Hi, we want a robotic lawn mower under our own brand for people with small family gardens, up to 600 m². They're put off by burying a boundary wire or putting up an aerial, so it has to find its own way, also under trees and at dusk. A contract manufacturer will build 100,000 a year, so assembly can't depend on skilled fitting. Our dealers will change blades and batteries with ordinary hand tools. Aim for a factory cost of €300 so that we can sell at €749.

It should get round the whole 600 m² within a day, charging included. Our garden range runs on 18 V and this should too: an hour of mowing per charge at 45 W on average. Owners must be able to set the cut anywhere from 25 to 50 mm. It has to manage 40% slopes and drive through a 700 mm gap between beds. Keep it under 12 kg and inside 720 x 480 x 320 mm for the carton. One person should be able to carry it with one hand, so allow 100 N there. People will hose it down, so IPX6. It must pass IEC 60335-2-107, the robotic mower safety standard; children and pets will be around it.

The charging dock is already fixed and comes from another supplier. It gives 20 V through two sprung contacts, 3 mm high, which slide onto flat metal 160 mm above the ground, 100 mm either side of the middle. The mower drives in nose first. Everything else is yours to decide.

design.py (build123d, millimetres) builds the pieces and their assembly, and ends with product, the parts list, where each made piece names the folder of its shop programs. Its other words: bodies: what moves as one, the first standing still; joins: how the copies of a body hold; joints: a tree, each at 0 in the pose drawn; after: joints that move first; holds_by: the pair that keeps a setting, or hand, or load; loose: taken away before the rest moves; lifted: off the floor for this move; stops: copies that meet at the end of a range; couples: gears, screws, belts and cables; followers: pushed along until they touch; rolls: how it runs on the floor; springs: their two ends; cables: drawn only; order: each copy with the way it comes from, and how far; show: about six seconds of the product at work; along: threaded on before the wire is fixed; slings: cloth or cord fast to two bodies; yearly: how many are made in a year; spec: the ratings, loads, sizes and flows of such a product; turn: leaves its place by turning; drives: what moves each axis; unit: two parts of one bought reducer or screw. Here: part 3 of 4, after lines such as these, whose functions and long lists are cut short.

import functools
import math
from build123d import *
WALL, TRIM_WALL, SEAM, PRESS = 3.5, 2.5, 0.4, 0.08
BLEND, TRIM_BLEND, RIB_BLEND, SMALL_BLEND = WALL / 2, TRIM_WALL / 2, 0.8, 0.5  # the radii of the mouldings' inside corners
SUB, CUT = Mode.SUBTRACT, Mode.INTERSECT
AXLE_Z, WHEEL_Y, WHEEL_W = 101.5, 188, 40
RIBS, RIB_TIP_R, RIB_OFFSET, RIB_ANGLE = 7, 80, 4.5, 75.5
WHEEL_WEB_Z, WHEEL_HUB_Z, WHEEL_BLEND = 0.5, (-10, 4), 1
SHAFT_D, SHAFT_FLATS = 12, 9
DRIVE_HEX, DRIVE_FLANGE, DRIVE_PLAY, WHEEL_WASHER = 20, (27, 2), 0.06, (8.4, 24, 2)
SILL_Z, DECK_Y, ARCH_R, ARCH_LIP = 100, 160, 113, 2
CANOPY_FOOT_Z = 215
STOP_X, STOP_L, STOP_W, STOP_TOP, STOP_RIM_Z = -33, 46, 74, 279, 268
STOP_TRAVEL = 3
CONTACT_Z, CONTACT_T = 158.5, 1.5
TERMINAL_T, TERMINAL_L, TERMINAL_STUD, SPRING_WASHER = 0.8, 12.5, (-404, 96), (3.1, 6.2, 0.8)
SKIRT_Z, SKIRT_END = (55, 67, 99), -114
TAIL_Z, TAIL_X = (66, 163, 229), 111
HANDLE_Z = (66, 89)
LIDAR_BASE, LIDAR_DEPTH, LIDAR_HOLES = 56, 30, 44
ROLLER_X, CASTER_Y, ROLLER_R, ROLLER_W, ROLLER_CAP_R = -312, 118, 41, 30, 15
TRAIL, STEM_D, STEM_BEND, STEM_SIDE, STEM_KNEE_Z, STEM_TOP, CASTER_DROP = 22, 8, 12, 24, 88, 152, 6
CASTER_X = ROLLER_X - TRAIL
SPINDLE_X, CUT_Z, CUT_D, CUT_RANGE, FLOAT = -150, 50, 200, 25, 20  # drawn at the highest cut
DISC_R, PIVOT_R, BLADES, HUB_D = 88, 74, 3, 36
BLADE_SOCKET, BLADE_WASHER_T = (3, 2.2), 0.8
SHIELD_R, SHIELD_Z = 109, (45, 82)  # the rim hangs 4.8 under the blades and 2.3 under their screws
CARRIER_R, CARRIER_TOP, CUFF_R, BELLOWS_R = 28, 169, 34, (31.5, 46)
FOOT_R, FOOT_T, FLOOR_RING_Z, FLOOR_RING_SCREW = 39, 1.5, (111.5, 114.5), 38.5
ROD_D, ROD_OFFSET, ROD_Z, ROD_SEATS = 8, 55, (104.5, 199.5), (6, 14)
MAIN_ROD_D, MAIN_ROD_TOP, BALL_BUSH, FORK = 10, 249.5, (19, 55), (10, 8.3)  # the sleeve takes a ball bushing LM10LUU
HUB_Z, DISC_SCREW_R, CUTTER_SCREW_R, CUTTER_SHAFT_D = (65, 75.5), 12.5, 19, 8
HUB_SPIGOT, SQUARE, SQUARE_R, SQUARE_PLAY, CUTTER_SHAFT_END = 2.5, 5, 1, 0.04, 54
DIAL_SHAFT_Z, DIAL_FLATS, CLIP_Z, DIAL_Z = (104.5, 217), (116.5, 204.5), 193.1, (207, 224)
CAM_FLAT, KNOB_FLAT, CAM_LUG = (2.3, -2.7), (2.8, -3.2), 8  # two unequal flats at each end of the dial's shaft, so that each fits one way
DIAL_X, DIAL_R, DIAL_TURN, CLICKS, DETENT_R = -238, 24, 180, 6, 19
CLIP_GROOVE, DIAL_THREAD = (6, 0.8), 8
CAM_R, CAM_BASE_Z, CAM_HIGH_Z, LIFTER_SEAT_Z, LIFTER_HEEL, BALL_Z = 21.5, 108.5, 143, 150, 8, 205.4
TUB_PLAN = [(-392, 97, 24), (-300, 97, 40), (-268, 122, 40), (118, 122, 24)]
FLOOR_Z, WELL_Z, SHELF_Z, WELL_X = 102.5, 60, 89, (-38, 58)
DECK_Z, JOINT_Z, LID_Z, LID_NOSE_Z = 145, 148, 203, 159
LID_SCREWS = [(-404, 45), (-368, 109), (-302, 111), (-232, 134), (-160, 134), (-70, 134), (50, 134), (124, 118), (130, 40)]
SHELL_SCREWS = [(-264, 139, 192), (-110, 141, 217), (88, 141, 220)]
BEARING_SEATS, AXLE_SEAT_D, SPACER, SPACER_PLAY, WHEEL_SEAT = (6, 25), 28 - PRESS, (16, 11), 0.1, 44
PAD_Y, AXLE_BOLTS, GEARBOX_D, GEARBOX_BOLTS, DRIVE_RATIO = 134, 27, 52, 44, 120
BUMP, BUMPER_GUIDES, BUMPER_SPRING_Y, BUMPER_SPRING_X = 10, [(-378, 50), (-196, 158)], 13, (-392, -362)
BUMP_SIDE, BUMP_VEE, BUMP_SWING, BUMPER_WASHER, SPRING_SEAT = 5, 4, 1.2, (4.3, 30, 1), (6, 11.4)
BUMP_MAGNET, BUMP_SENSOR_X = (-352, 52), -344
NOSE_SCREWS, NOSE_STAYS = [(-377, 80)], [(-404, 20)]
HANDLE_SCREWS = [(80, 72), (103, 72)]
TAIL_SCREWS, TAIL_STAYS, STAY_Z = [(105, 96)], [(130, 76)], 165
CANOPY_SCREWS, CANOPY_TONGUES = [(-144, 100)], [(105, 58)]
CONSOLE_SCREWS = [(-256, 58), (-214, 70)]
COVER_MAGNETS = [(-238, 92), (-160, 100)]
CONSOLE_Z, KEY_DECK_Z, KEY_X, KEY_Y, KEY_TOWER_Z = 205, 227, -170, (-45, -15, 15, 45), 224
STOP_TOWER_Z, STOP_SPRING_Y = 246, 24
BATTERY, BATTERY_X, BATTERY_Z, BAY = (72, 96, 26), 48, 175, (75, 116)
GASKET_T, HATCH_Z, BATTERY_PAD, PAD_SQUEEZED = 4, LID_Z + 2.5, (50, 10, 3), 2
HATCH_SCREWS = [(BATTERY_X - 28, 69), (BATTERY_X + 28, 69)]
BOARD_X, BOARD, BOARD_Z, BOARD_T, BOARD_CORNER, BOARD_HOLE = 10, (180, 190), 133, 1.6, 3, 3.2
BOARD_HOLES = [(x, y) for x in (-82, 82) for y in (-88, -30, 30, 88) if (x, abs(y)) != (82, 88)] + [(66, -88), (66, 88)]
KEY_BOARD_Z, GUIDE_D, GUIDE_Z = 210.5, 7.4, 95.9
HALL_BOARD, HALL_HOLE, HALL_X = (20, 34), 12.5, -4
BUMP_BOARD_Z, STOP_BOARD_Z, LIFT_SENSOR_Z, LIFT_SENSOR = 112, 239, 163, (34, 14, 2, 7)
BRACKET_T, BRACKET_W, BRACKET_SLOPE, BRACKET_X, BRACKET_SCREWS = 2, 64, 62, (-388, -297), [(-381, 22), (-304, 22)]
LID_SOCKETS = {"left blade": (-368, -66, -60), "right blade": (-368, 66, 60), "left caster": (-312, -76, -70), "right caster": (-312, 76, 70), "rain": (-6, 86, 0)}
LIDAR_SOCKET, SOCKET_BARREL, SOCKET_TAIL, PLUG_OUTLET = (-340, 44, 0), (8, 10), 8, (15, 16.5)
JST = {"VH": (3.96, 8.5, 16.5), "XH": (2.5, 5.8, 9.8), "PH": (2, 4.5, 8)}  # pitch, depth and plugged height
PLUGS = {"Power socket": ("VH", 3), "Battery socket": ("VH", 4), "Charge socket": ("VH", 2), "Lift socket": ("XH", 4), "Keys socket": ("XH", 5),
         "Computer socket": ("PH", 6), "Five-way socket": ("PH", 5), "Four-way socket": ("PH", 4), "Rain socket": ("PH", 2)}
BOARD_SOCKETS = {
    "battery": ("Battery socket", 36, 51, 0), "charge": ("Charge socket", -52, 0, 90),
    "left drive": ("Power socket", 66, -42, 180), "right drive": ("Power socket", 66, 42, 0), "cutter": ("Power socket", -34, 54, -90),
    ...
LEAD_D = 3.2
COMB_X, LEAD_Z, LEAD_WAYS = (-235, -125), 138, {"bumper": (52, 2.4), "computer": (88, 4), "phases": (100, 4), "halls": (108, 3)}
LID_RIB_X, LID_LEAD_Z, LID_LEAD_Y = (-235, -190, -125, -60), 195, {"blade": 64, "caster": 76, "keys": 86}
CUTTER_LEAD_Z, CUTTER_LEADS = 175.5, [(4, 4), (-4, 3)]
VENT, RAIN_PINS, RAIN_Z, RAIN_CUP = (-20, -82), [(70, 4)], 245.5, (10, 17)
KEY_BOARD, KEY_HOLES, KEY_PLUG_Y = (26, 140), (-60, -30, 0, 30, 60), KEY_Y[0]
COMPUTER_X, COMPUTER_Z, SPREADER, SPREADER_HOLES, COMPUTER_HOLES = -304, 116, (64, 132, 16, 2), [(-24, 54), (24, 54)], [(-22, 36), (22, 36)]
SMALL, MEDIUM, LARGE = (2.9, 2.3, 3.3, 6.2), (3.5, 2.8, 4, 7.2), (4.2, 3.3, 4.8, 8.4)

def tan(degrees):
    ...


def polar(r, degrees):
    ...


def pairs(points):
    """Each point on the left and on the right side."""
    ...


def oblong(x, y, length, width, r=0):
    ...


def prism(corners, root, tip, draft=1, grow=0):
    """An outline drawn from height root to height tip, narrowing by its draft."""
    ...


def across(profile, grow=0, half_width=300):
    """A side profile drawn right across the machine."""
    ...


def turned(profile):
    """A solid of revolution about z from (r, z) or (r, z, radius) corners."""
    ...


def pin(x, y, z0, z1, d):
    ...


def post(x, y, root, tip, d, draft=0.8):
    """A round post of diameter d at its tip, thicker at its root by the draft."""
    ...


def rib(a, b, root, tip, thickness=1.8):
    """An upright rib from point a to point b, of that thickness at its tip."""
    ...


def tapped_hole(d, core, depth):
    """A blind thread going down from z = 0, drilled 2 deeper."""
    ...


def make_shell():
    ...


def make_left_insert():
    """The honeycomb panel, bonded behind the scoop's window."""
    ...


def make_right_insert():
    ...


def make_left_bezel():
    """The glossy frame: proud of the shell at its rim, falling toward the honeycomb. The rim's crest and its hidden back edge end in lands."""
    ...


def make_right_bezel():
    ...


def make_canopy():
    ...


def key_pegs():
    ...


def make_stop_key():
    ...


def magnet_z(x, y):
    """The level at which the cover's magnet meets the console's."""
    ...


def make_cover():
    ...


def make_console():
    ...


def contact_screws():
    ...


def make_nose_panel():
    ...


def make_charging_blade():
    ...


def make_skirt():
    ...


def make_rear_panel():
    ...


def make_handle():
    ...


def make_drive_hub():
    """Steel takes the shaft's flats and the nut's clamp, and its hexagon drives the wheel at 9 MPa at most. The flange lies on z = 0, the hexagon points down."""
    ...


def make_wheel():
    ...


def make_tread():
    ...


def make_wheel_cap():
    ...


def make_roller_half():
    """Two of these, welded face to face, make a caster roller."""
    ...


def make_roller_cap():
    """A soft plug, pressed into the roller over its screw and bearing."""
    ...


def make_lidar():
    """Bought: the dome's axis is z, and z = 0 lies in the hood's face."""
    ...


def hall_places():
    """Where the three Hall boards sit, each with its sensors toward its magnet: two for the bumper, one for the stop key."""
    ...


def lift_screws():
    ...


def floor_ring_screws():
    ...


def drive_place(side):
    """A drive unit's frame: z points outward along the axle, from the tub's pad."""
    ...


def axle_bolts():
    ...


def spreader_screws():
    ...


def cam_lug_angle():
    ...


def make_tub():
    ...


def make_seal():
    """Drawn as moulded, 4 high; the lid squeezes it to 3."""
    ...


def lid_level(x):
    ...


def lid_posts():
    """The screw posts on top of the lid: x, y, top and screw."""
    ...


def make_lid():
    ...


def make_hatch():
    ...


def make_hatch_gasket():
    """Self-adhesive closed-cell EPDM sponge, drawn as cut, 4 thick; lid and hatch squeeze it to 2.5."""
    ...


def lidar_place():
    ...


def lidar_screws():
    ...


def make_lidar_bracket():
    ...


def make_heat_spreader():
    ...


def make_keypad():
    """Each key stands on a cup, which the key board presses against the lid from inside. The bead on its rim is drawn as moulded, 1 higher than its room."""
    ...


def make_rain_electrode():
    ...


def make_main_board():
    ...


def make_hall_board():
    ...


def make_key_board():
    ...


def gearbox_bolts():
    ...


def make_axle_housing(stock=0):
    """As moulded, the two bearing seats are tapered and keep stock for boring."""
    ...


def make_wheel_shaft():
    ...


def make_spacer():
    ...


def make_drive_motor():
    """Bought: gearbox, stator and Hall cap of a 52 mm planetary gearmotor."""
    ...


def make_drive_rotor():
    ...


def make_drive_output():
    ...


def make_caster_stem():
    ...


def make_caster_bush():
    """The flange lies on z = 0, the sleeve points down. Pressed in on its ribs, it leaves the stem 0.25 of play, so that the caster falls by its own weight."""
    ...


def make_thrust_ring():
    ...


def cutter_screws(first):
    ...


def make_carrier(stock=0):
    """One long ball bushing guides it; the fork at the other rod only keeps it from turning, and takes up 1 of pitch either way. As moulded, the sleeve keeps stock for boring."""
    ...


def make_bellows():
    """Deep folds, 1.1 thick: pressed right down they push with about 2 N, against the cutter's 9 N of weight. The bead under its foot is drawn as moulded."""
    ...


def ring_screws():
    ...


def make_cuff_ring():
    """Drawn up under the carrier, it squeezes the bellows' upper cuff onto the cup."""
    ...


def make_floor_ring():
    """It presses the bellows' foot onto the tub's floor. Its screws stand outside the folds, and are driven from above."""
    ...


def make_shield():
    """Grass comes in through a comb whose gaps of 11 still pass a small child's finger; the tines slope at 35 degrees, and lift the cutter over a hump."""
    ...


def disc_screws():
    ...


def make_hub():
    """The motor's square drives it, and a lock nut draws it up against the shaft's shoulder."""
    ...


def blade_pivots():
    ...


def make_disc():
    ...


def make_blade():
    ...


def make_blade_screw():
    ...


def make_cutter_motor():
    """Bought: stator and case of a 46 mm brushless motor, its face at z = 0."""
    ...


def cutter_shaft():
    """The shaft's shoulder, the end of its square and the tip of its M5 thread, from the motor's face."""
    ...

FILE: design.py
def make_cutter_rotor():
    (shoulder, square, tip), r = cutter_shaft(), CUTTER_SHAFT_D / 2
    with BuildPart() as rotor:
        add(turned([(0, tip), (2, tip), (2.5, tip + 0.5), (2.5, shoulder), (r - 0.3, shoulder), (r - 0.01, shoulder + 0.8), (r - 0.01, 11.1), (13, 11.1), (13, 44.9), (r, 44.9), (r, 51.9), (0, 51.9)]))
        add(prism(oblong(0, 0, SQUARE, SQUARE, SQUARE_R), square, shoulder, 0))
    return rotor.part


# ---------------------------------------------------------------- height setting: z is the dial's axis
def beyond(flats, z0, z1, play=0, draft=0):
    """What lies outside a pair of flats."""
    return [prism(oblong(x + math.copysign(2 + play / 2, x), 0, 4, 10), z0, z1, draft) for x in flats]


def make_cam():
    base = CAM_BASE_Z + TRIM_WALL
    angles = range(12, -DIAL_TURN - 13, -12)
    above = [Rot(0, 0, a) * Wire.make_polygon([(CAM_R - 4, 0, z), (CAM_R + 4, 0, z), (CAM_R + 4, 0, 165), (CAM_R - 4, 0, 165)])
             for a in angles for z in [CAM_HIGH_Z + CUT_RANGE * a / DIAL_TURN]]
    gap = [(0, 0, 0), *((*polar(40, a), 0) for a in (angles[0] - 1, 64, 116, angles[-1] + 361))]
    with BuildPart() as cam:
        add(turned([(0, CAM_BASE_Z), (CAM_R + 1.6, CAM_BASE_Z), (CAM_R + 1.1, 158), (CAM_R - 1.1, 158), (CAM_R - 1.6, base, TRIM_BLEND), (6.6, base, TRIM_BLEND), (6.5, DIAL_FLATS[0]), (0, DIAL_FLATS[0])]))
        add(Solid.make_loft(above), mode=SUB)
        add(prism(gap, 165, base + 0.2, 0.6, 0.5).cut(pin(0, 0, 100, 170, 20)), mode=SUB)
        add(Rot(0, 0, cam_lug_angle()) * prism(oblong(26, 0, 8, CAM_LUG), CAM_BASE_Z, base, 0))  # meets the tub's stops
        add(pin(0, 0, CAM_BASE_Z - 1, 120, ROD_D + 0.15).cut(*beyond(CAM_FLAT, CAM_BASE_Z - 1, 120, 0.1)), mode=SUB)
    return cam.part


def make_lifter():
    reach, nose = SPINDLE_X - ROD_OFFSET - DIAL_X, 1.5
    edge = CAM_HIGH_Z + nose * math.hypot(1, CUT_RANGE / math.radians(DIAL_TURN) / (CAM_R - 1.2))
    low, high = CAM_HIGH_Z + 4, CAM_HIGH_Z + 28
    with BuildPart() as web:  # its round lower edge rides on the cam
        add(Plane.YZ * prism([(-nose, edge - nose, 1.4), (nose, edge - nose, 1.4), (1.1, high, 0), (-1.1, high, 0)], 5, reach - 5, 0))
        add(across([(LIFTER_HEEL + 6, low - 6, 0), (reach, low - 6, 0), (reach, LIFTER_SEAT_Z - 0.3, 0), (reach - 8.5, LIFTER_SEAT_Z - 0.3, 0), (4, high - 4, 0), (4, low, 0), (LIFTER_HEEL, low, 0)], 0, 5), mode=CUT)
    with BuildPart() as lifter:
        add([post(0, 0, low, high, 12.8, 0.6), post(reach, 0, LIFTER_SEAT_Z - 9, LIFTER_SEAT_Z, 13.6, 0.6), web.part])
        add([post(0, 0, end, (low + high) / 2, ROD_D + 0.15, 0.6) for end in (low - 1, high + 1)] + [prism(oblong(reach, 0, ROD_D + 1, FORK[1], 4), LIFTER_SEAT_Z - 10, LIFTER_SEAT_Z + 1, -0.6)], mode=SUB)
    return lifter.part


def make_dial_shaft():
    (z0, z1), r, neck, end = DIAL_SHAFT_Z, ROD_D / 2, CLIP_GROOVE[0] / 2, CLIP_Z - 0.05 + CLIP_GROOVE[1]
    with BuildPart() as shaft:
        # the groove takes a DIN 6799 clip of 6
        add(turned([(0, z0), (r - 0.5, z0), (r, z0 + 0.5), (r, CLIP_Z - 0.05), (neck, CLIP_Z - 0.05), (neck, end), (r, end), (r, z1 - 0.5), (r - 0.5, z1), (0, z1)]))
        add(beyond(CAM_FLAT, z0, DIAL_FLATS[0]) + beyond(KNOB_FLAT, z1, DIAL_FLATS[1]), mode=SUB)
        add(Pos(0, 0, z1) * tapped_hole(3, 2.5, DIAL_THREAD), mode=SUB)
    return shaft.part


def make_dial():
    (low, top), r, seat = DIAL_Z, DIAL_R, DIAL_SHAFT_Z[1]
    with BuildPart() as dial:
        add(turned([(0, LID_Z + 0.3), (6.3, LID_Z + 0.3), (6.6, top - 2.2, TRIM_BLEND), (DETENT_R - 1.4, top - 2.2, TRIM_BLEND), (DETENT_R - 1.1, low), (r, low), (r - 0.1, low + 2.2), (DETENT_R + 1.4, low + 2.2, RIB_BLEND),
                    (DETENT_R + 1.1, top, 1.5), (3.8, top), (3.6, seat + 2), (0, seat + 2)]))
        add([rib(polar(DETENT_R, a), polar(r - 1.6, a), low + 1, top - 1.5, 1.4) for a in range(10, 360, 20)])  # grip
        add(Rot(0, 0, DIAL_TURN / (CLICKS - 1)) * prism(oblong(-12, 0, 12, 1.4), top - 0.4, top + 1, 0), mode=SUB)  # pointer, on the scale's first tick
        add([Rot(0, 0, 180 - k * DIAL_TURN / (CLICKS - 1)) * (Plane.YZ * pin(0, BALL_Z - 0.1, DETENT_R - 3, r + 1, 5.2)) for k in range(CLICKS)], mode=SUB)
        add([post(0, 0, LID_Z, seat, ROD_D + 0.06, 0.6).cut(*beyond(KNOB_FLAT, seat, DIAL_FLATS[1] + 0.2, 0.06, 0.6)), pin(0, 0, seat - 1, top, 3.4)], mode=SUB)
    return dial.part


# ---------------------------------------------------------------- bought parts and springs
def revolved(profile):
    with BuildPart() as part:
        add(turned(profile))
    return part.part


def ring(bore, outside, height, z=0):
    return revolved([(bore / 2, z), (outside / 2, z), (outside / 2, z + height), (bore / 2, z + height)])


def tapping_screw(d, length):
    head, height = 0.95 * d, 0.83 * d
    return revolved([(0, -length), (0.1 * d, -length), (d / 2, 0.8 * d - length), (d / 2, 0), (head, 0), (head, 0.58 * height), (0.66 * head, height), (0, height)])


def pan_screw(d, length):
    head, height = {3: (2.8, 2.4), 4: (4, 3.1)}[d]
    return revolved([(0, -length), (0.39 * d, -length), (d / 2, 0.12 * d - length), (d / 2, 0), (head, 0), (head, 0.45 * height), (0.6 * head, height), (0, height)])


def button_screw(length):
    return revolved([(0, -length), (1.55, -length), (2, 0.5 - length), (2, 0), (3.8, 0), (3.8, 0.35), (3.45, 0.9), (1.55, 2.2), (0, 2.2)])


def nut(d, flats, height, collar=0):
    with BuildPart() as part:
        with BuildSketch():
            RegularPolygon(flats / 2, 6, major_radius=False)
        extrude(amount=height)
        if collar:
            add(post(0, 0, height, height + collar, 0.8 * flats, 20))
        Hole(d / 2)
    return part.part


def make_e_clip():
    with BuildPart() as clip:
        with BuildSketch():
            Circle(6)
            Circle(3, mode=SUB)
            with Locations((5, 0)):
                Rectangle(10, 5.3, mode=SUB)
        extrude(amount=0.7)
    return clip.part


def o_ring(bore, cord):
    with BuildPart() as torus:
        Torus((bore + cord) / 2, cord / 2)
    return torus.part


def lip_seal(bore, outside, width):
    r, out = bore / 2, outside / 2
    return revolved([(r, 1), (r + 1, 1), (r + 1.4, width - 1.3), (out - 1.2, width - 1.3), (out - 1.2, 0), (out, 0), (out, width), (r + 0.4, width), (r, 2)])


def rod(d, length):
    return revolved([(0, 0), (d / 2 - 0.6, 0), (d / 2, 0.6), (d / 2, length - 0.6), (d / 2 - 0.6, length), (0, length)])


def make_magnet():
    return revolved([(0, 0), (3.85, 0), (4, 0.2), (4, 2.8), (3.85, 3), (0, 3)])


def make_ball():
    with BuildPart() as ball:
        Sphere(2.5)
    return ball.part


def make_vent():
    return revolved([(0, 2), (5.5, 2), (6.5, 0), (4.5, 0), (4.5, -WALL), (4.95, -WALL), (4.2, -WALL - 2), (0, -WALL - 2)])


def make_panel_socket():
    """Put through the lid from inside, with its lead and plug already on it; z = 0 is the lid's top. Its flange carries a seal, which isn't drawn."""
    r, top = SOCKET_BARREL[0] / 2, SOCKET_BARREL[1]
    return revolved([(0, top), (r - 0.5, top), (r, top - 0.5), (r, -WALL), (6.5, -WALL), (6.5, -WALL - 3), (3.5, -WALL - 3), (3.5, -WALL - SOCKET_TAIL), (0, -WALL - SOCKET_TAIL)])


def make_angled_plug():
    """Moulded onto its lead, and keyed; its coupling nut is drawn as one with it."""
    (d, top), (reach, height) = SOCKET_BARREL, PLUG_OUTLET
    with BuildPart() as plug_:
        add([pin(0, 0, top - 6, top + 2, 11), post(0, 0, top + 2, height + 4.5, 9), Plane.YZ * pin(0, height, 0, reach, 7)])
        add(pin(0, 0, 0, top, d), mode=SUB)
    return plug_.part


def make_lift_sensor():
    length, width, flange, height = LIFT_SENSOR
    with BuildPart() as sensor:
        add([prism(oblong(0, 0, length, width, 3), 0, flange, 0), prism(oblong(0, 0, width + 2, width - 1, 2), flange, height, 0)])
        add([pin(x, 0, -1, flange + 1, SMALL[2]) for x in (-HALL_HOLE, HALL_HOLE)], mode=SUB)
    return sensor.part


def make_battery():
    """Five 18650 cells in a case, with protection board and thermistor."""
    with BuildPart() as battery:
        Box(*BATTERY, align=(Align.CENTER, Align.CENTER, Align.MIN))
        fillet(battery.edges().filter_by(Axis.X), 6)
    return battery.part


def make_battery_pad():
    with BuildPart() as pad:
        Box(*BATTERY_PAD, align=(Align.CENTER, Align.CENTER, Align.MIN))
    return pad.part


def make_computer():
    with BuildPart() as computer:
        add(prism(oblong(0, 0, 56, 92, 4), 0, 9, 0))
        add([prism(oblong(0, -8, 40, 50, 2), 8, 12, 0), prism(oblong(-1, 40, 14, 7, 1), 8, 14, 0), prism(oblong(26, 36, 6, 12, 0.5), 3, 11, 0)])  # shield can, lidar and supply sockets
        add([pin(x, y, -1, 6, 3) for x, y in pairs(COMPUTER_HOLES)], mode=SUB)
    return computer.part


def socket(series, ways):
    # a soldered, keyed header and the plug in it are drawn as one
    pitch, depth, height = JST[series]
    length = ways * pitch + 2
    with BuildPart() as plugged:
        add([prism(oblong(0, 0, length, depth), 0, 0.7 * height, 0), prism(oblong(0, 0, length - 1.2, depth - 1), 1, height, 0),
             prism(oblong(0, depth / 2, pitch * 1.5, 1.4), 0.3 * height, 0.85 * height, 0)])
    return plugged.part


def make_ring_terminal():
    with BuildPart() as terminal:
        add([pin(0, 0, 0, TERMINAL_T, 5.5), prism(oblong(4, 0, 8, 3), 0, TERMINAL_T, 0), Plane.YZ * pin(0, 2, 5.5, TERMINAL_L, 3.8)])
        add(pin(0, 0, -1, 2, 3.2), mode=SUB)
    return terminal.part


def make_antenna():
    with BuildPart() as antenna:
        Box(40, 12, 0.6, align=(Align.CENTER, Align.CENTER, Align.MAX))
    return antenna.part


# Coil springs: wire, outside diameter, active coils, free length, fitted length
# The bumper's two take 0.46 J over their 10, and the braked wheels the rest of the mower's 0.8 J at full speed
# Near anything the lidar sees, the controller keeps to 0.2 m/s, at which the mower carries 0.2 J
BUMPER_SPRING = (1.1, 9, 9, 33, BUMPER_SPRING_X[1] - BUMPER_SPRING_X[0])
KEY_SPRING = (0.7, 11.4, 6, 38, STOP_TOP - 3.2 - STOP_TOWER_Z)
DETENT_SPRING = (0.6, 4.8, 10, 21, 15.3)


def coil(wire, outside, coils, free, fitted):
    return ring(outside - 2 * wire, outside, fitted)


def make_bumper_spring():
    return coil(*BUMPER_SPRING)


def make_key_spring():
    return coil(*KEY_SPRING)


def make_detent_spring():
    return coil(*DETENT_SPRING)


# ---------------------------------------------------------------- places
DOWN, SIDES = Rot(180, 0, 0), (-1, 1)
DRIVES = [drive_place(side) for side in SIDES]
TURNING = [place * Rot(0, 0, RIB_ANGLE) for place in DRIVES]
WHEELS = [place * Pos(0, 0, WHEEL_Y - PAD_Y) for place in TURNING]
CASTERS = [Pos(CASTER_X, side * CASTER_Y, 0) for side in SIDES]
ROLLER_SIDES = [Pos(ROLLER_X, side * CASTER_Y, ROLLER_R) * Rot(turn, 0, 0) for side in SIDES for turn in (90, -90)]
SPINDLE, DIAL, MAIN_BOARD = Pos(SPINDLE_X, 0, 0), Pos(DIAL_X, 0, 0), Pos(BOARD_X, 0, BOARD_Z)
CUTTER_MOTOR = SPINDLE * Pos(0, 0, SHIELD_Z[1] + WALL)
PIVOTS = [SPINDLE * place for place in blade_pivots()]
BATTERY_Y, SPRING_Z, BALL_X = -8, 95.6, DIAL_X - DETENT_R
STUDS = [Pos(x, y, CONTACT_Z) * Rot(0, 0, math.copysign(30, y)) for x, y in pairs([TERMINAL_STUD])]
TERMINALS = [place * Pos(0, 0, CONTACT_T) for place in STUDS]
SOCKETS = {name: Pos(x, y, lid_level(x)) * Rot(0, 0, angle) for name, (x, y, angle) in {**LID_SOCKETS, "lidar": LIDAR_SOCKET}.items()}
HUB_FOOT = SPINDLE * Pos(0, 0, HUB_Z[0] - HUB_SPIGOT) * DOWN
ANTENNA = Pos(TUB_PLAN[0][0] + WALL + 15 * tan(1), 0, DECK_Z - 11) * Rot(0, -91, 0) * Rot(0, 0, 90)  # on the tub's front wall


def on_board(piece):
    return [MAIN_BOARD * Pos(x, y, BOARD_T) * Rot(0, 0, angle) for kind, x, y, angle in BOARD_SOCKETS.values() if kind == piece]


if __name__ == "__main__":
    small, medium, large = tapping_screw(2.9, 9.5), tapping_screw(3.5, 13), tapping_screw(4.2, 16)
    m3, m4, button = pan_screw(3, 6), pan_screw(4, 10), button_screw(10)
    bush, magnet, ring_magnet, spacer, hall_board = make_caster_bush(), make_magnet(), ring(4.2, 14, 3), make_spacer(), make_hall_board()
    panel_socket, angled_plug = make_panel_socket(), make_angled_plug()

    def copies_of(piece, places):
        return [place * piece for place in places]

    def sockets(kind):
        return copies_of(socket(*PLUGS[kind]), on_board(kind))

    assembly = Compound(children=[
        make_tub(),  # Tub-1
        make_seal(),  # Perimeter seal-1
        make_lid(),  # Lid-1
        *[Pos(x, y, JOINT_Z + WALL) * medium for x, y in pairs(LID_SCREWS)],  # Lid screw
        *[SOCKETS[name] * panel_socket for name in LID_SOCKETS],  # Lid socket
        *[SOCKETS[name] * angled_plug for name in LID_SOCKETS],  # Lid plug
        SOCKETS["lidar"] * panel_socket,  # Lidar socket-1
        SOCKETS["lidar"] * angled_plug,  # Lidar plug-1
        *copies_of(nut(SOCKET_BARREL[0], 11, 2.5), SOCKETS.values()),  # Socket nut
        Pos(*VENT, LID_Z) * make_vent(),  # Vent-1
        ANTENNA * make_antenna(),  # Antenna-1
        *copies_of(make_battery_pad(), [Pos(BATTERY_X, y, BATTERY_Z) for y in (-40, 12)]),  # Battery pad
        Pos(BATTERY_X, BATTERY_Y, BATTERY_Z + PAD_SQUEEZED) * make_battery(),  # Battery-1
        Pos(BATTERY_X, 0, (LID_Z + HATCH_Z - GASKET_T) / 2) * make_hatch_gasket(),  # Hatch gasket-1
        make_hatch(),  # Battery hatch-1
        *[Pos(x, y, HATCH_Z + TRIM_WALL) * medium for x, y in pairs(HATCH_SCREWS)],  # Hatch screw
        MAIN_BOARD * make_main_board(),  # Main board-1
        *sockets("Power socket"),  # Power socket
        *sockets("Battery socket"),  # Battery socket
        *sockets("Charge socket"),  # Charge socket
        *sockets("Lift socket"),  # Lift socket
        *sockets("Keys socket"),  # Keys socket
        *sockets("Computer socket"),  # Computer socket
        *sockets("Five-way socket"),  # Five-way socket
        *sockets("Four-way socket"),  # Four-way socket
        *sockets("Rain socket"),  # Rain socket
        *[MAIN_BOARD * Pos(x, y, BOARD_T) * small for x, y in BOARD_HOLES],  # Board screw
        *[place * hall_board for place in hall_places()],  # Hall board
        *[place * Pos(0, y, 0) * DOWN * small for place in hall_places() for y in (-HALL_HOLE, HALL_HOLE)],  # Sensor screw
        *copies_of(make_lift_sensor(), [place * Pos(0, 0, LIFT_SENSOR_Z) for place in CASTERS]),  # Lift sensor
        *[Pos(x, y, LIFT_SENSOR_Z + LIFT_SENSOR[2]) * small for x, y in lift_screws()],  # Sensor screw
        Pos(COMPUTER_X, 0, COMPUTER_Z) * make_heat_spreader(),  # Heat spreader-1
        Pos(COMPUTER_X, 0, COMPUTER_Z + SPREADER[3]) * make_computer(),  # Computing module-1
        *[Pos(COMPUTER_X + x, y, COMPUTER_Z) * DOWN * m3 for x, y in pairs(COMPUTER_HOLES)],  # Module screw
        *[Pos(x, y, COMPUTER_Z + SPREADER[3]) * small for x, y in spreader_screws()],  # Spreader screw
        lidar_place() * make_lidar(),  # Lidar-1
        make_lidar_bracket(),  # Lidar bracket-1
        *copies_of(pan_screw(3, 8), lidar_screws()),  # Lidar screw
        *[Pos(x, y, z + BRACKET_T) * medium for x, y, z, _ in lid_posts()[:4]],  # Bracket screw
        *copies_of(make_axle_housing(), DRIVES),  # Axle housing
        *copies_of(o_ring(55, 2), [place * Pos(0, 0, 0.75) for place in DRIVES]),  # Flange O-ring
        *copies_of(make_drive_motor(), DRIVES),  # Drive motor
        *copies_of(make_drive_rotor(), DRIVES),  # Drive rotor
        *copies_of(make_drive_output(), TURNING),  # Gearbox output
        *copies_of(make_wheel_shaft(), TURNING),  # Wheel shaft
        *copies_of(ring(17.7, 28, 8), [place * Pos(0, 0, z) for place in DRIVES for z in BEARING_SEATS]),  # Axle bearing outer
        *copies_of(ring(12, 17.1, 8), [place * Pos(0, 0, z) for place in DRIVES for z in BEARING_SEATS]),  # Axle bearing inner
        *[place * Pos(0, 0, z + 8) * spacer for place in DRIVES for z in BEARING_SEATS],  # Spacer
        *copies_of(lip_seal(SPACER[0], 30, 7), [place * Pos(0, 0, BEARING_SEATS[1] + 8) for place in DRIVES]),  # Axle seal
        *copies_of(o_ring(SHAFT_D, 1), [place * Pos(0, 0, BEARING_SEATS[1] + 8.7) for place in DRIVES]),  # Shaft O-ring
        *copies_of(ring(4.5, 7, 1), [place * Pos(x, y, 4) for place in DRIVES for x, y in gearbox_bolts()]),  # Bonded seal

        *[place * Pos(x, y, 5) * m4 for place in DRIVES for x, y in gearbox_bolts()],  # Gearbox screw
        *[place * Pos(x, y, 4) * large for place in DRIVES for x, y in axle_bolts()],  # Axle screw
        *copies_of(make_wheel(), WHEELS),  # Wheel
        *copies_of(make_tread(), WHEELS),  # Tread
        *copies_of(make_wheel_cap(), WHEELS),  # Wheel cap
        *copies_of(make_drive_hub(), [place * Pos(0, 0, WHEEL_HUB_Z[0] + DRIVE_FLANGE[1]) * DOWN for place in WHEELS]),  # Drive hub
        *copies_of(ring(*WHEEL_WASHER), [place * Pos(0, 0, WHEEL_HUB_Z[1]) for place in WHEELS]),  # Wheel washer
        *copies_of(nut(8, 13, 6.8, 2.4), [place * Pos(0, 0, WHEEL_HUB_Z[1] + WHEEL_WASHER[2]) for place in WHEELS]),  # Wheel nut
        *copies_of(make_caster_stem(), CASTERS),  # Caster stem
        *copies_of(make_thrust_ring(), [*(place * Pos(0, 0, FLOOR_Z - 2.5) for place in CASTERS), *(place * Pos(0, 0, 10.5) for place in ROLLER_SIDES[1::2])]),  # Thrust ring
        *[place * end * bush for place in CASTERS for end in (Pos(0, 0, FLOOR_Z) * DOWN, Pos(0, 0, DECK_Z))],  # Caster bush
        *copies_of(ring_magnet, [place * Pos(0, 0, STEM_TOP) for place in CASTERS]),  # Lift magnet
        *[place * m4 for place in (*(place * Pos(0, 0, STEM_TOP + 3) for place in CASTERS), *(place * Pos(0, 0, 11.5) for place in ROLLER_SIDES[::2]))],  # Caster screw
        *copies_of(ring(4.3, 12, 1), [place * Pos(0, 0, 10.5) for place in ROLLER_SIDES[::2]]),  # Roller washer
        *copies_of(make_roller_half(), ROLLER_SIDES),  # Roller half
        *copies_of(make_roller_cap(), ROLLER_SIDES[::2]),  # Roller cap
        *copies_of(ring(13.1, 22, 7), [place * Pos(0, 0, 3.5) for place in ROLLER_SIDES]),  # Roller bearing outer
        *copies_of(ring(8, 12.5, 7), [place * Pos(0, 0, 3.5) for place in ROLLER_SIDES]),  # Roller bearing inner
        *copies_of(ring(8.1, 11, 7, -3.5), ROLLER_SIDES[::2]),  # Roller spacer
        Pos(SPINDLE_X - ROD_OFFSET, 0, ROD_Z[0]) * rod(ROD_D, ROD_Z[1] - ROD_Z[0]),  # Guide rod-1
        Pos(SPINDLE_X + ROD_OFFSET, 0, ROD_Z[0]) * rod(MAIN_ROD_D, MAIN_ROD_TOP - ROD_Z[0]),  # Main rod-1
        SPINDLE * make_carrier(),  # Carrier-1
        SPINDLE * Pos(ROD_OFFSET, 0, CARRIER_TOP) * ring(MAIN_ROD_D + 0.03, *BALL_BUSH),  # Ball bushing-1
        SPINDLE * make_bellows(),  # Bellows-1
        SPINDLE * make_floor_ring(),  # Floor ring-1
        *[Pos(x, y, FLOOR_RING_Z[1]) * small for x, y in floor_ring_screws()],  # Floor ring screw
        SPINDLE * make_cuff_ring(),  # Cuff ring-1
        *[SPINDLE * Pos(x, y, CARRIER_TOP) * small for x, y in ring_screws()],  # Ring screw
        CUTTER_MOTOR * Pos(0, 0, -0.55) * o_ring(20, 1.5),  # Face O-ring-1
        CUTTER_MOTOR * Pos(0, 0, 1.3) * o_ring(46, 1.5),  # Motor O-ring-1
        CUTTER_MOTOR * make_cutter_motor(),  # Cutter motor-1
        CUTTER_MOTOR * make_cutter_rotor(),  # Cutter rotor-1
        SPINDLE * Pos(0, 0, SHIELD_Z[1] + 1) * DOWN * lip_seal(CUTTER_SHAFT_D, 16, 5),  # Spindle seal-1
        *[SPINDLE * Pos(x, y, SHIELD_Z[1]) * DOWN * button for x, y in cutter_screws(0)],  # Motor screw
        SPINDLE * make_shield(),  # Blade shield-1
        *copies_of(button_screw(12), [SPINDLE * Pos(x, y, SHIELD_Z[1] - TRIM_WALL) * DOWN for x, y in cutter_screws(60)]),  # Shield screw
        SPINDLE * make_hub(),  # Hub-1
        HUB_FOOT * ring(5.3, 10, 1),  # Hub washer-1
        HUB_FOOT * Pos(0, 0, 1) * nut(5, 8, 4.7, 1.5),  # Hub nut-1
        SPINDLE * make_disc(),  # Disc-1
        *[SPINDLE * Pos(x, y, HUB_Z[0] - TRIM_WALL) * DOWN * button for x, y in disc_screws()],  # Disc screw
        *copies_of(ring(4, 5, 6, -6), [place * Pos(0, 0, CUT_Z + 1 + BLADE_WASHER_T) * DOWN for place in PIVOTS]),  # Insert
        *copies_of(ring(4.3, 9, BLADE_WASHER_T), [place * Pos(0, 0, CUT_Z + 1) for place in PIVOTS]),  # Blade washer
        *copies_of(make_blade(), [place * Pos(0, 0, CUT_Z - 0.2) for place in PIVOTS]),  # Blade
        *copies_of(make_blade_screw(), [place * Pos(0, 0, CUT_Z + 1) for place in PIVOTS]),  # Blade screw
        DIAL * make_cam(),  # Height cam-1
        DIAL * make_lifter(),  # Lifter-1
        DIAL * make_dial_shaft(),  # Dial shaft-1
        DIAL * Pos(0, 0, CLIP_Z) * make_e_clip(),  # Dial clip-1
        DIAL * Pos(0, 0, LID_Z - 1.2) * o_ring(ROD_D, 1.5),  # Dial O-ring-1
        DIAL * make_dial(),  # Height dial-1
        DIAL * Pos(0, 0, DIAL_SHAFT_Z[1] + 2) * pan_screw(3, 8),  # Dial screw-1
        Pos(BALL_X, 0, 188.5) * make_detent_spring(),  # Detent spring-1
        Pos(BALL_X, 0, BALL_Z) * make_ball(),  # Detent ball-1
        make_handle(),  # Handle-1
        *[Pos(x, y, HANDLE_Z[1] - WALL) * DOWN * large for x, y in pairs(HANDLE_SCREWS)],  # Handle screw
        make_rear_panel(),  # Rear panel-1
        *[Pos(x, y, TAIL_Z[2]) * medium for x, y in pairs(TAIL_SCREWS)],  # Rear screw
        make_nose_panel(),  # Nose panel-1
        *[Pos(x, y, SILL_Z) * DOWN * medium for x, y in pairs(NOSE_SCREWS)],  # Nose screw
        *[Pos(x, y, z) * medium for spots, z in ((NOSE_STAYS, DECK_Z), (TAIL_STAYS, STAY_Z + WALL)) for x, y in pairs(spots)],  # Stay screw
        *copies_of(make_charging_blade(), [Pos(0, 0, CONTACT_Z + CONTACT_T) * DOWN, Pos(0, 0, CONTACT_Z)]),  # Charging blade
        *copies_of(make_ring_terminal(), TERMINALS),  # Ring terminal
        *copies_of(pan_screw(3, 8), [place * DOWN for place in STUDS]),  # Terminal screw
        *copies_of(ring(*SPRING_WASHER), [place * Pos(0, 0, TERMINAL_T) for place in TERMINALS]),  # Terminal washer
        *copies_of(nut(3, 5.5, 2.4), [place * Pos(0, 0, TERMINAL_T + SPRING_WASHER[2]) for place in TERMINALS]),  # Terminal nut
        *[Pos(x, y, CONTACT_Z + CONTACT_T) * small for x, y in pairs(contact_screws())],  # Contact screw
        make_skirt(),  # Skirt-1
        *copies_of(make_bumper_spring(), [Pos(BUMPER_SPRING_X[0], side * BUMPER_SPRING_Y, SPRING_Z) * Rot(0, 90, 0) for side in SIDES]),  # Bumper spring
        *[Pos(x, y, SKIRT_Z[2] - 3.2) * ring_magnet for x, y in pairs([BUMP_MAGNET])],  # Bumper magnet
        *[Pos(x, y, SKIRT_Z[2] - 0.2) * small for x, y in pairs([BUMP_MAGNET])],  # Magnet screw
        *copies_of(ring(*BUMPER_WASHER), [Pos(x, y, GUIDE_Z - 1) for x, y in pairs(BUMPER_GUIDES)]),  # Bumper washer
        *[Pos(x, y, GUIDE_Z - 1) * DOWN * medium for x, y in pairs(BUMPER_GUIDES)],  # Bumper screw
        make_canopy(),  # Canopy-1
        *[Pos(x, y, CANOPY_FOOT_Z + WALL) * medium for x, y in pairs(CANOPY_SCREWS)],  # Canopy screw
        *copies_of(make_rain_electrode(), [Pos(x, y, RAIN_Z) for x, y in pairs(RAIN_PINS)]),  # Rain electrode
        make_stop_key(),  # Stop key-1
        Pos(STOP_X, 0, STOP_TOWER_Z + STOP_TRAVEL + 0.2) * magnet,  # Stop magnet-1
        *copies_of(make_key_spring(), [Pos(x, y, STOP_TOWER_Z) for x, y in key_pegs()]),  # Key spring
        make_console(),  # Console-1
        *[Pos(x, y, CONSOLE_Z + TRIM_WALL) * medium for x, y in pairs(CONSOLE_SCREWS)],  # Console screw
        make_keypad(),  # Keypad-1
        Pos(KEY_X, 0, KEY_BOARD_Z) * make_key_board(),  # Key board-1
        *[Pos(KEY_X, y, KEY_BOARD_Z) * DOWN * small for y in KEY_HOLES],  # Key board screw
        *[Pos(x, y, magnet_z(x, y) - 3.2) * magnet for x, y in pairs(COVER_MAGNETS)],  # Console magnet
        make_cover(),  # Control cover-1
        *[Pos(x, y, magnet_z(x, y) + 0.2) * magnet for x, y in pairs(COVER_MAGNETS)],  # Cover magnet
        make_shell(),  # Shell-1
        *[Pos(x, y, z - WALL) * DOWN * large for x, y, z in pairs(SHELL_SCREWS)],  # Shell screw
        make_left_insert(),  # Left insert-1
        make_right_insert(),  # Right insert-1
        make_left_bezel(),  # Left bezel-1
        make_right_bezel(),  # Right bezel-1
    ])


# ---------------------------------------------------------------- the product
def named(piece, *numbers):
    return [f"{piece}-{k}" for k in numbers]


def every(piece, count):
    return named(piece, *range(1, count + 1))


def made(name, material, finish, **words):
    return {name: {"folder": name.lower().replace(" ", "_"), "material": material, "finish": finish, **words}}


def bought(what, *names, **words):
    return {name: {"bought": what, **words} for name in names}


def tapped(d, pitch, spots, z0, z1):
    return [{"male": False, "d": d, "pitch": pitch, "from": [x, y, z0], "to": [x, y, z1]} for x, y in spots]


def put(copies, way=(0, 0, 1), travel=40):
    return {"put": [copies] if isinstance(copies, str) else copies, "from": list(way), "travel": travel}


def group(name, first, *steps):
    return {"group": name, "steps": [{"put": [first] if isinstance(first, str) else first}, *steps]}


def lead(d, *corners, moving=0):
    """A cable through its corners, each rounded; the first few corners ride on the cutter's carrier."""
    points = [Vector(*p) for p in corners]
    way = [(points[0], points[1] - points[0], 0)]
    for k in range(1, len(points) - 1):
        come, go = points[k] - points[k - 1], points[k + 1] - points[k]
        room = min(come.length * (0.95 if k == 1 else 0.49), go.length * (0.95 if k == len(points) - 2 else 0.49))
        run = min(room, 4.5 * d * max(tan(come.get_angle(go) / 2), 0.5))
        way += [(points[k] - come.normalized() * run, come, k), (points[k] + go.normalized() * run, go, k)]
    way.append((points[-1], points[-1] - points[-2], len(points)))
    return {"d": d, "finish": "black rubber",
            "through": [["carrier" if k < moving else "frame", [round(v, 1) for v in p], [round(v, 3) for v in heading.normalized()]] for p, heading, k in way]}


def plug(name, over, shift=0):
    """A cable's last two corners: over its socket on the main board, and in the plug."""
    kind, x, y, _ = BOARD_SOCKETS[name]
    return (BOARD_X + x, y + shift, over), (BOARD_X + x, y + shift, BOARD_Z + BOARD_T + JST[PLUGS[kind][0]][2])


def outlet(name, run):
    """An outside lead's last two corners: so far ahead of its plug on the lid, and in it."""
    return [tuple((SOCKETS[name] * Pos(PLUG_OUTLET[0] + ahead, 0, PLUG_OUTLET[1])).position) for ahead in (run, 0)]


def tail(name, z):
    """An inside lead's first two corners: at its socket in the lid, and under it."""
    x, y, top = SOCKETS[name].position
    return (x, y, top - WALL - SOCKET_TAIL), (x, y, z)


def side_leads(side, s):
    blade_y, caster_y, bump_y = s * LID_LEAD_Y["blade"], s * LID_LEAD_Y["caster"], s * BUMP_MAGNET[1]
    hall_x, rise_x = BUMP_SENSOR_X + HALL_X - HALL_BOARD[0] / 2, COMB_X[1] + 14
    crimp = [tuple((TERMINALS[s > 0] * Pos(TERMINAL_L + run, 0, 2)).position) for run in (0, 36)]
    sensor_top = LIFT_SENSOR_Z + LIFT_SENSOR[3]
    return [
        lead(LEAD_D, *crimp, *outlet(f"{side} blade", 28)),
        lead(LEAD_D, *tail(f"{side} blade", 136), (-280, blade_y, 136), (-255, blade_y, LID_LEAD_Z), (0, blade_y, LID_LEAD_Z), (0, blade_y, 172), (0, s * 2, 172), *plug("charge", 172, s * 2)),
        lead(LEAD_D, (CASTER_X, s * CASTER_Y, sensor_top), (CASTER_X, s * CASTER_Y, 189), *outlet(f"{side} caster", 38)),
        lead(LEAD_D, *tail(f"{side} caster", 136), (-280, caster_y, 136), (-255, caster_y, LID_LEAD_Z), (14, caster_y, LID_LEAD_Z), (14, caster_y, 173), *plug(f"{side} caster", 173)),
        lead(2.4, (hall_x, bump_y, BUMP_BOARD_Z - 1.4), (hall_x - 11, bump_y, BUMP_BOARD_Z - 1.4), (hall_x - 11, bump_y, LEAD_Z), (rise_x, bump_y, LEAD_Z), (-88, bump_y, 158),
             *plug(f"{side} bumper", 158)),
        lead(4, (21, s * 42, AXLE_Z), (108, s * 42, AXLE_Z), (108, s * 42, 167), *plug(f"{side} drive", 167)),
        lead(3, (19, s * 29, AXLE_Z), (40, s * 29, AXLE_Z), (70, s * 18, AXLE_Z), (108, s * 18, AXLE_Z), (108, s * 18, 158), *plug(f"{side} drive halls", 158))]


def cutter_lead(x, d, way, turn_y, turn_x, name, over):
    """From the motor through the carrier's comb, then a free loop of 170 or more to the tub's comb, for the 45 of travel."""
    y, x = LEAD_WAYS[way][0], SPINDLE_X + x
    return lead(d, (x, -4, 141), (x, -4, CUTTER_LEAD_Z), (x, turn_y, CUTTER_LEAD_Z), (turn_x, turn_y, 172), (turn_x, y, 150), (-160, y, LEAD_Z), (-108, y, LEAD_Z), (-72, y - 6, over),
                *plug(name, over), moving=3)


def drive_steps(k, s):
    out, inward, first = (0, s, 0), (0, -s, 0), 2 * k - 1
    return [
        group(f"drive {k}", f"Axle housing-{k}",
              put([f"Axle bearing outer-{first}", f"Axle bearing inner-{first}"], inward, 20), put(f"Spacer-{first}", out, 35),
              put([f"Axle bearing outer-{first + 1}", f"Axle bearing inner-{first + 1}"], out, 25), put(f"Wheel shaft-{k}", inward, 80),
              put(f"Shaft O-ring-{k}", out, 45), put(f"Axle seal-{k}", out, 45), put(f"Spacer-{first + 1}", out, 45),
              put([f"Drive motor-{k}", f"Drive rotor-{k}", f"Gearbox output-{k}"], inward, 25),
              *(put(named(piece, *range(4 * k - 3, 4 * k + 1)), out, 20) for piece in ("Bonded seal", "Gearbox screw")), put(f"Flange O-ring-{k}", inward, 115)),
        put(f"@drive {k}", out, 125), put(named("Axle screw", *range(4 * k - 3, 4 * k + 1)), out, 25)]


def caster_steps(k):
    left, right, first = (0, -1, 0), (0, 1, 0), 2 * k - 1
    return [
        group(f"roller {k}", f"Roller half-{first}", put(f"Roller half-{first + 1}", right, 20),
              put([f"Roller bearing outer-{first}", f"Roller bearing inner-{first}"], left, 20), put(f"Roller spacer-{k}", right, 25),
              put([f"Roller bearing outer-{first + 1}", f"Roller bearing inner-{first + 1}"], right, 20)),
        group(f"caster {k}", f"Caster stem-{k}", put(f"Thrust ring-{k}", UP, 60), put(f"Thrust ring-{k + 2}", left, 30), put(f"@roller {k}", left, 40),
              put(f"Roller washer-{k}", left, 15), put(f"Caster screw-{k + 2}", left, 20), put(f"Roller cap-{k}", left, 15)),
        put(f"@caster {k}", BELOW, 70), put(f"Lift magnet-{k}"), put(f"Caster screw-{k}")]


def wheel_steps(k, s):
    out = (0, s, 0)
    return [group(f"wheel {k}", f"Wheel-{k}", put(f"Tread-{k}", out, 45), put(f"Drive hub-{k}", (0, -s, 0), 30)), put(f"@wheel {k}", out, 60),
            put(f"Wheel washer-{k}", out, 25), put(f"Wheel nut-{k}", out, 25), put(f"Wheel cap-{k}", out, 30)]


UP, BELOW, Y, Z = (0, 0, 1), (0, 0, -1), [0, 1, 0], [0, 0, 1]
GREY, DARK, BLACK, CHARCOAL, GLOSS = "#737579 plastic", "#2e2f32 plastic", "#17181a plastic", "#45474b plastic", "#0c0d0f plastic"
HANDS = (("left", 1, -1), ("right", 2, 1))
GEARMOTOR = "brushless planetary gearbox motor 52 mm, 18 V 25 W, 5000 rpm, 120:1, with Hall sensors"
CUTTER = "brushless motor 46 mm, 18 V 50 W, 2800 rpm, with Hall sensors and two 608 bearings"
AXLE_BEARING, ROLLER_BEARING = "sealed ball bearing 6001-2RS, 12 x 28 x 8", "sealed ball bearing 608-2RS, 8 x 22 x 7"
SOCKET_THREAD = [{"male": True, "d": SOCKET_BARREL[0], "pitch": 1, "from": [0, 0, -2], "to": [0, 0, SOCKET_BARREL[1]]}]
PLUG_THREAD = tapped(SOCKET_BARREL[0], 1, [(0, 0)], SOCKET_BARREL[1] - 6, SOCKET_BARREL[1])
HEADERS = [copy for kind in PLUGS for copy in every(kind, len(on_board(kind)))]
RUBBER = {"material": "rubber NBR", "finish": "black rubber"}

product = {
    "name": "Robotic lawn mower",
    "yearly": 100000,
    "pieces": {
        **made("Shell", "ASA", GREY), **made("Canopy", "ASA", GREY), **made("Control cover", "PC", GLOSS), **made("Console", "ASA", BLACK),
        **made("Stop key", "ASA", "#e8232b plastic"), **made("Nose panel", "ASA", DARK), **made("Rear panel", "ASA", "#3a3b3f plastic"), **made("Skirt", "PP", CHARCOAL),
        **made("Left insert", "ASA", CHARCOAL), **made("Right insert", "ASA", CHARCOAL), **made("Left bezel", "ASA", GLOSS), **made("Right bezel", "ASA", GLOSS),
        **made("Handle", "PP-GF30", "#55575b plastic"), **made("Charging blade", "brass C260", "nickel"),
        **made("Wheel", "PP-GF30", DARK), **made("Tread", "TPE", "#2a2b2d rubber"), **made("Wheel cap", "ASA", "#3c3e42 plastic"),
        **made("Roller half", "PA6", BLACK), **made("Roller cap", "TPE", GLOSS),
        **made("Tub", "PC-ABS", BLACK), **made("Lid", "PC-ABS", BLACK), **made("Perimeter seal", "silicone", "white rubber"),
        **made("Battery hatch", "PA6-GF30", BLACK), **made("Hatch gasket", "foam", "black rubber"), **made("Keypad", "silicone", "grey rubber"),
        **made("Lidar bracket", "aluminium 5052-H32", "aluminium"), **made("Heat spreader", "aluminium 5052-H32", "aluminium"),
        **made("Rain electrode", "stainless steel 304", "stainless steel"),
        **made("Main board", "FR4", "green"), **made("Hall board", "FR4", "green"), **made("Key board", "FR4", "green"),
        **made("Axle housing", "PA6-GF30", BLACK), **made("Spacer", "stainless steel 303", "stainless steel"),
        **made("Wheel shaft", "stainless steel 303", "stainless steel"), **made("Caster stem", "stainless steel 304", "stainless steel"),
        **made("Thrust ring", "stainless steel 304", "stainless steel"), **made("Caster bush", "acetal (POM)", "white plastic"),
        **made("Drive hub", "sintered stainless steel", "stainless steel"), **made("Floor ring", "PA6-GF30", BLACK),
        **made("Carrier", "PA6-GF30", BLACK), **made("Bellows", "rubber EPDM", "black rubber"), **made("Cuff ring", "PA6-GF30", BLACK), **made("Blade shield", "PP", BLACK),
        **made("Hub", "aluminium 6061-T6", "aluminium"), **made("Disc", "PA6-GF30", CHARCOAL), **made("Blade", "stainless steel 420", "stainless steel"),
        **made("Blade screw", "bolt steel 23MnB4", "zinc steel", threads=[{"male": True, "d": 4, "pitch": 0.7, "from": [0, 0, 0.7], "to": [0, 0, 5.5]}]),
        **made("Height cam", "acetal (POM)", "white plastic"), **made("Lifter", "PA6-GF30", BLACK), **made("Height dial", "acetal (POM)", CHARCOAL),
        **made("Dial shaft", "stainless steel 303", "stainless steel"),
        **made("Bumper spring", "stainless steel 304", "stainless steel"), **made("Key spring", "stainless steel 304", "stainless steel"),
        **made("Detent spring", "stainless steel 304", "stainless steel"),
        **bought(GEARMOTOR, "Drive motor", grams=590, finish="steel", threads=tapped(4, 0.7, gearbox_bolts(), 0, -10)),
        **bought(GEARMOTOR, "Drive rotor", grams=90, finish="steel"), **bought(GEARMOTOR, "Gearbox output", grams=35, finish="steel"),
        **bought(CUTTER, "Cutter motor", grams=290, finish="aluminium", threads=tapped(4, 0.7, cutter_screws(0) + cutter_screws(60), 0, 9)),
        **bought(CUTTER, "Cutter rotor", grams=120, finish="steel", threads=[{"male": True, "d": 5, "pitch": 0.8, "from": [0, 0, cutter_shaft()[1]], "to": [0, 0, cutter_shaft()[2]]}]),
        **bought("3D lidar 360 x 59 degrees, 30 m, 5 V 5 W", "Lidar", grams=265, finish="#101826 plastic",
                 threads=tapped(3, 0.5, [p[:2] for p in oblong(0, 0, LIDAR_HOLES, LIDAR_HOLES)], -LIDAR_DEPTH, 8 - LIDAR_DEPTH)),
        **bought("computing module with Wi-Fi and Bluetooth, 5 V 4 W", "Computing module", grams=70, finish="aluminium", threads=tapped(3, 0.5, pairs(COMPUTER_HOLES), 0, 6)),
        **bought("lithium-ion battery pack 18 V 3.5 Ah, 10 A, with protection board, fuse and thermistor", "Battery", grams=355, finish="blue plastic"),
        **bought("adhesive antenna 2.4 GHz", "Antenna", grams=1, finish=BLACK),
        **bought("JST VH 3-way header and plug, 10 A", "Power socket", grams=2.5, finish="white plastic"),
        **bought("JST VH 4-way header and plug, 10 A", "Battery socket", grams=3.3, finish="white plastic"),
        **bought("JST VH 2-way header and plug, 10 A", "Charge socket", grams=1.7, finish="white plastic"),
        **bought("JST XH 4-way header and plug, 3 A", "Lift socket", grams=1, finish="white plastic"),
        **bought("JST XH 5-way header and plug, 3 A", "Keys socket", grams=1.2, finish="white plastic"),
        **bought("JST PH 6-way header and plug, 2 A", "Computer socket", grams=0.8, finish="white plastic"),
        **bought("JST PH 2-way header and plug, 2 A", "Rain socket", grams=0.3, finish="white plastic"),
        **bought("JST PH 5-way header and plug, 2 A", "Five-way socket", grams=0.7, finish="white plastic"),
        **bought("JST PH 4-way header and plug, 2 A", "Four-way socket", grams=0.6, finish="white plastic"),
        **bought("sealed panel socket M8, 4-pole, 4 A, IP67, with lead", "Lid socket", grams=5, finish="nickel", threads=SOCKET_THREAD),
        **bought("sealed panel socket M8, 8-pole, 1.5 A, IP67, with lead", "Lidar socket", grams=5, finish="nickel", threads=SOCKET_THREAD),
        **bought("angled plug M8, 4-pole, 4 A, IP67, moulded on its lead", "Lid plug", grams=5, finish=BLACK, threads=PLUG_THREAD),
        **bought("angled plug M8, 8-pole, 1.5 A, IP67, moulded on its lead", "Lidar plug", grams=5, finish=BLACK, threads=PLUG_THREAD),
        **bought("panel nut M8 x 1", "Socket nut", grams=1, finish="nickel", threads=tapped(SOCKET_BARREL[0], 1, [(0, 0)], 0, 2.5)),
        **bought("potted Hall sensor, flange mount, IP67, 3.3 V, two linear outputs, with lead", "Lift sensor", grams=4, finish=BLACK),
        **bought("snap-in acoustic membrane vent for a 9 mm hole", "Vent", material="TPE", finish="black rubber", grams=0.6),
        **bought("radial shaft seal 16 x 30 x 7", "Axle seal", grams=5, **RUBBER), **bought("radial shaft seal 8 x 16 x 5", "Spindle seal", grams=1.5, **RUBBER),
        **bought("linear ball bushing LM10LUU, 10 x 19 x 55", "Ball bushing", grams=62, finish="steel"),
        **bought("hardened and ground stainless steel shaft 10 g6 x 145", "Main rod", material="stainless steel 420", finish="stainless steel", grams=88),
        **bought("ring magnet 14 x 4.2 x 3", "Lift magnet", "Bumper magnet", finish="nickel", grams=3.2),
        **bought("bonded seal M4, 4.5 x 7 x 1", "Bonded seal", finish="stainless steel", grams=0.2),
        **bought("bearing spacer 8.1 x 11 x 7", "Roller spacer", material="stainless steel 304", finish="stainless steel", grams=2.4),
        **bought("self-adhesive foam pad 50 x 10 x 3", "Battery pad", material="foam", finish="black rubber", grams=0.2),
        **bought("crimp ring terminal M3, tinned copper", "Ring terminal", material="copper", finish="nickel", grams=0.6),
        **bought("ground stainless steel rod 8 h6 x 95", "Guide rod", material="stainless steel 304", finish="stainless steel", grams=37),
        **bought("wide washer ISO 7093 M4", "Roller washer", material="stainless steel 304", finish="stainless steel", grams=0.8),
        **bought("wide washer ISO 7093 M8", "Wheel washer", material="stainless steel 304", finish="stainless steel", grams=6.3),
        **bought("mudguard washer 4.3 x 30 x 1", "Bumper washer", material="stainless steel 304", finish="stainless steel", grams=5.5),
        **bought("spring washer DIN 127 M3", "Terminal washer", material="stainless spring steel 301", finish="stainless steel", grams=0.1),
        **bought(AXLE_BEARING, "Axle bearing outer", grams=15, finish="steel"), **bought(AXLE_BEARING, "Axle bearing inner", grams=7, finish="steel"),
        **bought(ROLLER_BEARING, "Roller bearing outer", grams=8, finish="steel"), **bought(ROLLER_BEARING, "Roller bearing inner", grams=4, finish="steel"),
        **bought("ORING 55x2", "Flange O-ring"), **bought("ORING 8x1.5", "Dial O-ring"), **bought("ORING 12x1", "Shaft O-ring"),
        **bought("ORING 46x1.5", "Motor O-ring"), **bought("ORING 20x1.5", "Face O-ring"),
        **bought("MAGNET 8x3", "Stop magnet", "Console magnet", "Cover magnet"), **bought("BALL 5", "Detent ball", finish="stainless steel"),
        # machine screws and blade screws go in with thread locker, and the terminals' joints are lacquered; neither is drawn
        **bought("INSERT M4x6", "Insert"), **bought("ISO7089 M4", "Blade washer", finish="stainless steel"), **bought("DIN6799 6", "Dial clip"), **bought("ISO4032 M3", "Terminal nut", finish="stainless steel"),
        **bought("ISO7089 M5", "Hub washer", finish="stainless steel"), **bought("ISO7040 M5", "Hub nut", finish="stainless steel"), **bought("ISO7040 M8", "Wheel nut", finish="stainless steel"),
        **bought("ISO7045 M3x6", "Module screw"), **bought("ISO7045 M3x8", "Lidar screw", "Dial screw", "Terminal screw", finish="stainless steel"),
        **bought("ISO7045 M4x10", "Gearbox screw", "Caster screw", finish="stainless steel"),
        **bought("ISO7380 M4x10", "Motor screw", "Disc screw", finish="stainless steel"), **bought("ISO7380 M4x12", "Shield screw", finish="stainless steel"),
        **bought("TAPPING 2.9x9.5", "Board screw", "Sensor screw", "Spreader screw", "Contact screw", "Key board screw", "Ring screw", "Floor ring screw", "Magnet screw", finish="stainless steel"),
        **bought("TAPPING 3.5x13", "Lid screw", "Hatch screw", "Bracket screw", "Rear screw", "Nose screw", "Stay screw", "Bumper screw", "Canopy screw", "Console screw", finish="stainless steel"),
        **bought("TAPPING 4.2x16", "Axle screw", "Handle screw", "Shell screw", finish="stainless steel")},
    "bodies": {
        "frame": ["Tub-1"],
        **{f"{side} wheel": [f"{piece}-{k}" for piece in ("Wheel", "Tread", "Drive hub", "Wheel cap", "Wheel washer", "Wheel nut", "Wheel shaft", "Shaft O-ring", "Gearbox output")]
           + named("Spacer", 2 * k - 1, 2 * k) + named("Axle bearing inner", 2 * k - 1, 2 * k) for side, k, _ in HANDS},
        **{f"{side} rotor": [f"Drive rotor-{k}"] for side, k, _ in HANDS},
        **{f"{side} caster": [f"Caster stem-{k}", f"Lift magnet-{k}", f"Roller washer-{k}", f"Roller spacer-{k}", *named("Thrust ring", k, k + 2), *named("Caster screw", k, k + 2),
                              *named("Roller bearing inner", 2 * k - 1, 2 * k)] for side, k, _ in HANDS},
        **{f"{side} roller": [f"Roller cap-{k}", *named("Roller half", 2 * k - 1, 2 * k), *named("Roller bearing outer", 2 * k - 1, 2 * k)] for side, k, _ in HANDS},
        "dial": ["Height dial-1", "Dial screw-1", "Dial shaft-1", "Dial clip-1", "Height cam-1"], "ball": ["Detent ball-1"], "lifter": ["Lifter-1"],
        "carrier": ["Carrier-1", "Cutter motor-1", "Spindle seal-1", "Motor O-ring-1", "Face O-ring-1", "Blade shield-1", "Cuff ring-1", *every("Ring screw", 2),
                    "Ball bushing-1", *every("Motor screw", 3), *every("Shield screw", 3)],
        "spindle": ["Cutter rotor-1", "Hub-1", "Hub washer-1", "Hub nut-1", "Disc-1", *every("Disc screw", 4), *every("Insert", BLADES), *every("Blade washer", BLADES), *every("Blade screw", BLADES)],
        **{f"blade {k}": [f"Blade-{k}"] for k in range(1, BLADES + 1)},
        "bumper": ["Skirt-1", *every("Bumper magnet", 2), *every("Magnet screw", 2)], "stop key": ["Stop key-1", "Stop magnet-1"], "cover": ["Control cover-1", *every("Cover magnet", 4)]},

    "joins": [
        *[[f"{side} insert-1", "Shell-1", "glue"] for side in ("Left", "Right")], *[[f"{side} bezel-1", f"{side} insert-1", "glue"] for side in ("Left", "Right")],
        ["Vent-1", "Lid-1", "snap"], ["Antenna-1", "Tub-1", "glue"], *[[copy, "Lid-1", "glue"] for copy in ["Hatch gasket-1", *every("Battery pad", 2)]],
        *[[copy, "Main board-1", "solder"] for copy in HEADERS],
        *[[f"Axle bearing outer-{k}", f"Axle housing-{(k + 1) // 2}", "press"] for k in range(1, 5)], *[[f"Axle seal-{k}", f"Axle housing-{k}", "press"] for k in (1, 2)],
        *[[f"Tread-{k}", f"Wheel-{k}", "overmould"] for k in (1, 2)], *[[f"Wheel cap-{k}", f"Wheel-{k}", "snap"] for k in (1, 2)],
        *[[f"Drive hub-{k}", f"Wheel-{k}", "press"] for k in (1, 2)],
        *[[f"Thrust ring-{k}", f"Caster stem-{2 - k % 2}", "weld"] for k in range(1, 5)],  # TIG
        *[[copy, "Tub-1", "press"] for copy in every("Caster bush", 4) + ["Guide rod-1", "Main rod-1"]],
        *[[f"Roller half-{k}", f"Roller half-{k + 1}", "weld"] for k in (1, 3)],  # ultrasonic
        *[[f"Roller cap-{k}", f"Roller half-{2 * k - 1}", "press"] for k in (1, 2)], *[[f"Roller bearing outer-{k}", f"Roller half-{k}", "press"] for k in range(1, 5)],
        *[[copy, "Carrier-1", "press"] for copy in ("Ball bushing-1", "Spindle seal-1")],
        *[[copy, "Disc-1", "press"] for copy in every("Insert", BLADES)],  # knurled, and pressed in hot
        *[[copy, "Canopy-1", "press"] for copy in every("Rain electrode", 2)], ["Dial clip-1", "Dial shaft-1", "snap"],
        ["Stop magnet-1", "Stop key-1", "glue"],  # the way up that raises the sensors' outputs; the other way up, the mower never starts
        *[[copy, "Console-1", "glue"] for copy in every("Console magnet", 4)], *[[copy, "Control cover-1", "glue"] for copy in every("Cover magnet", 4)]],
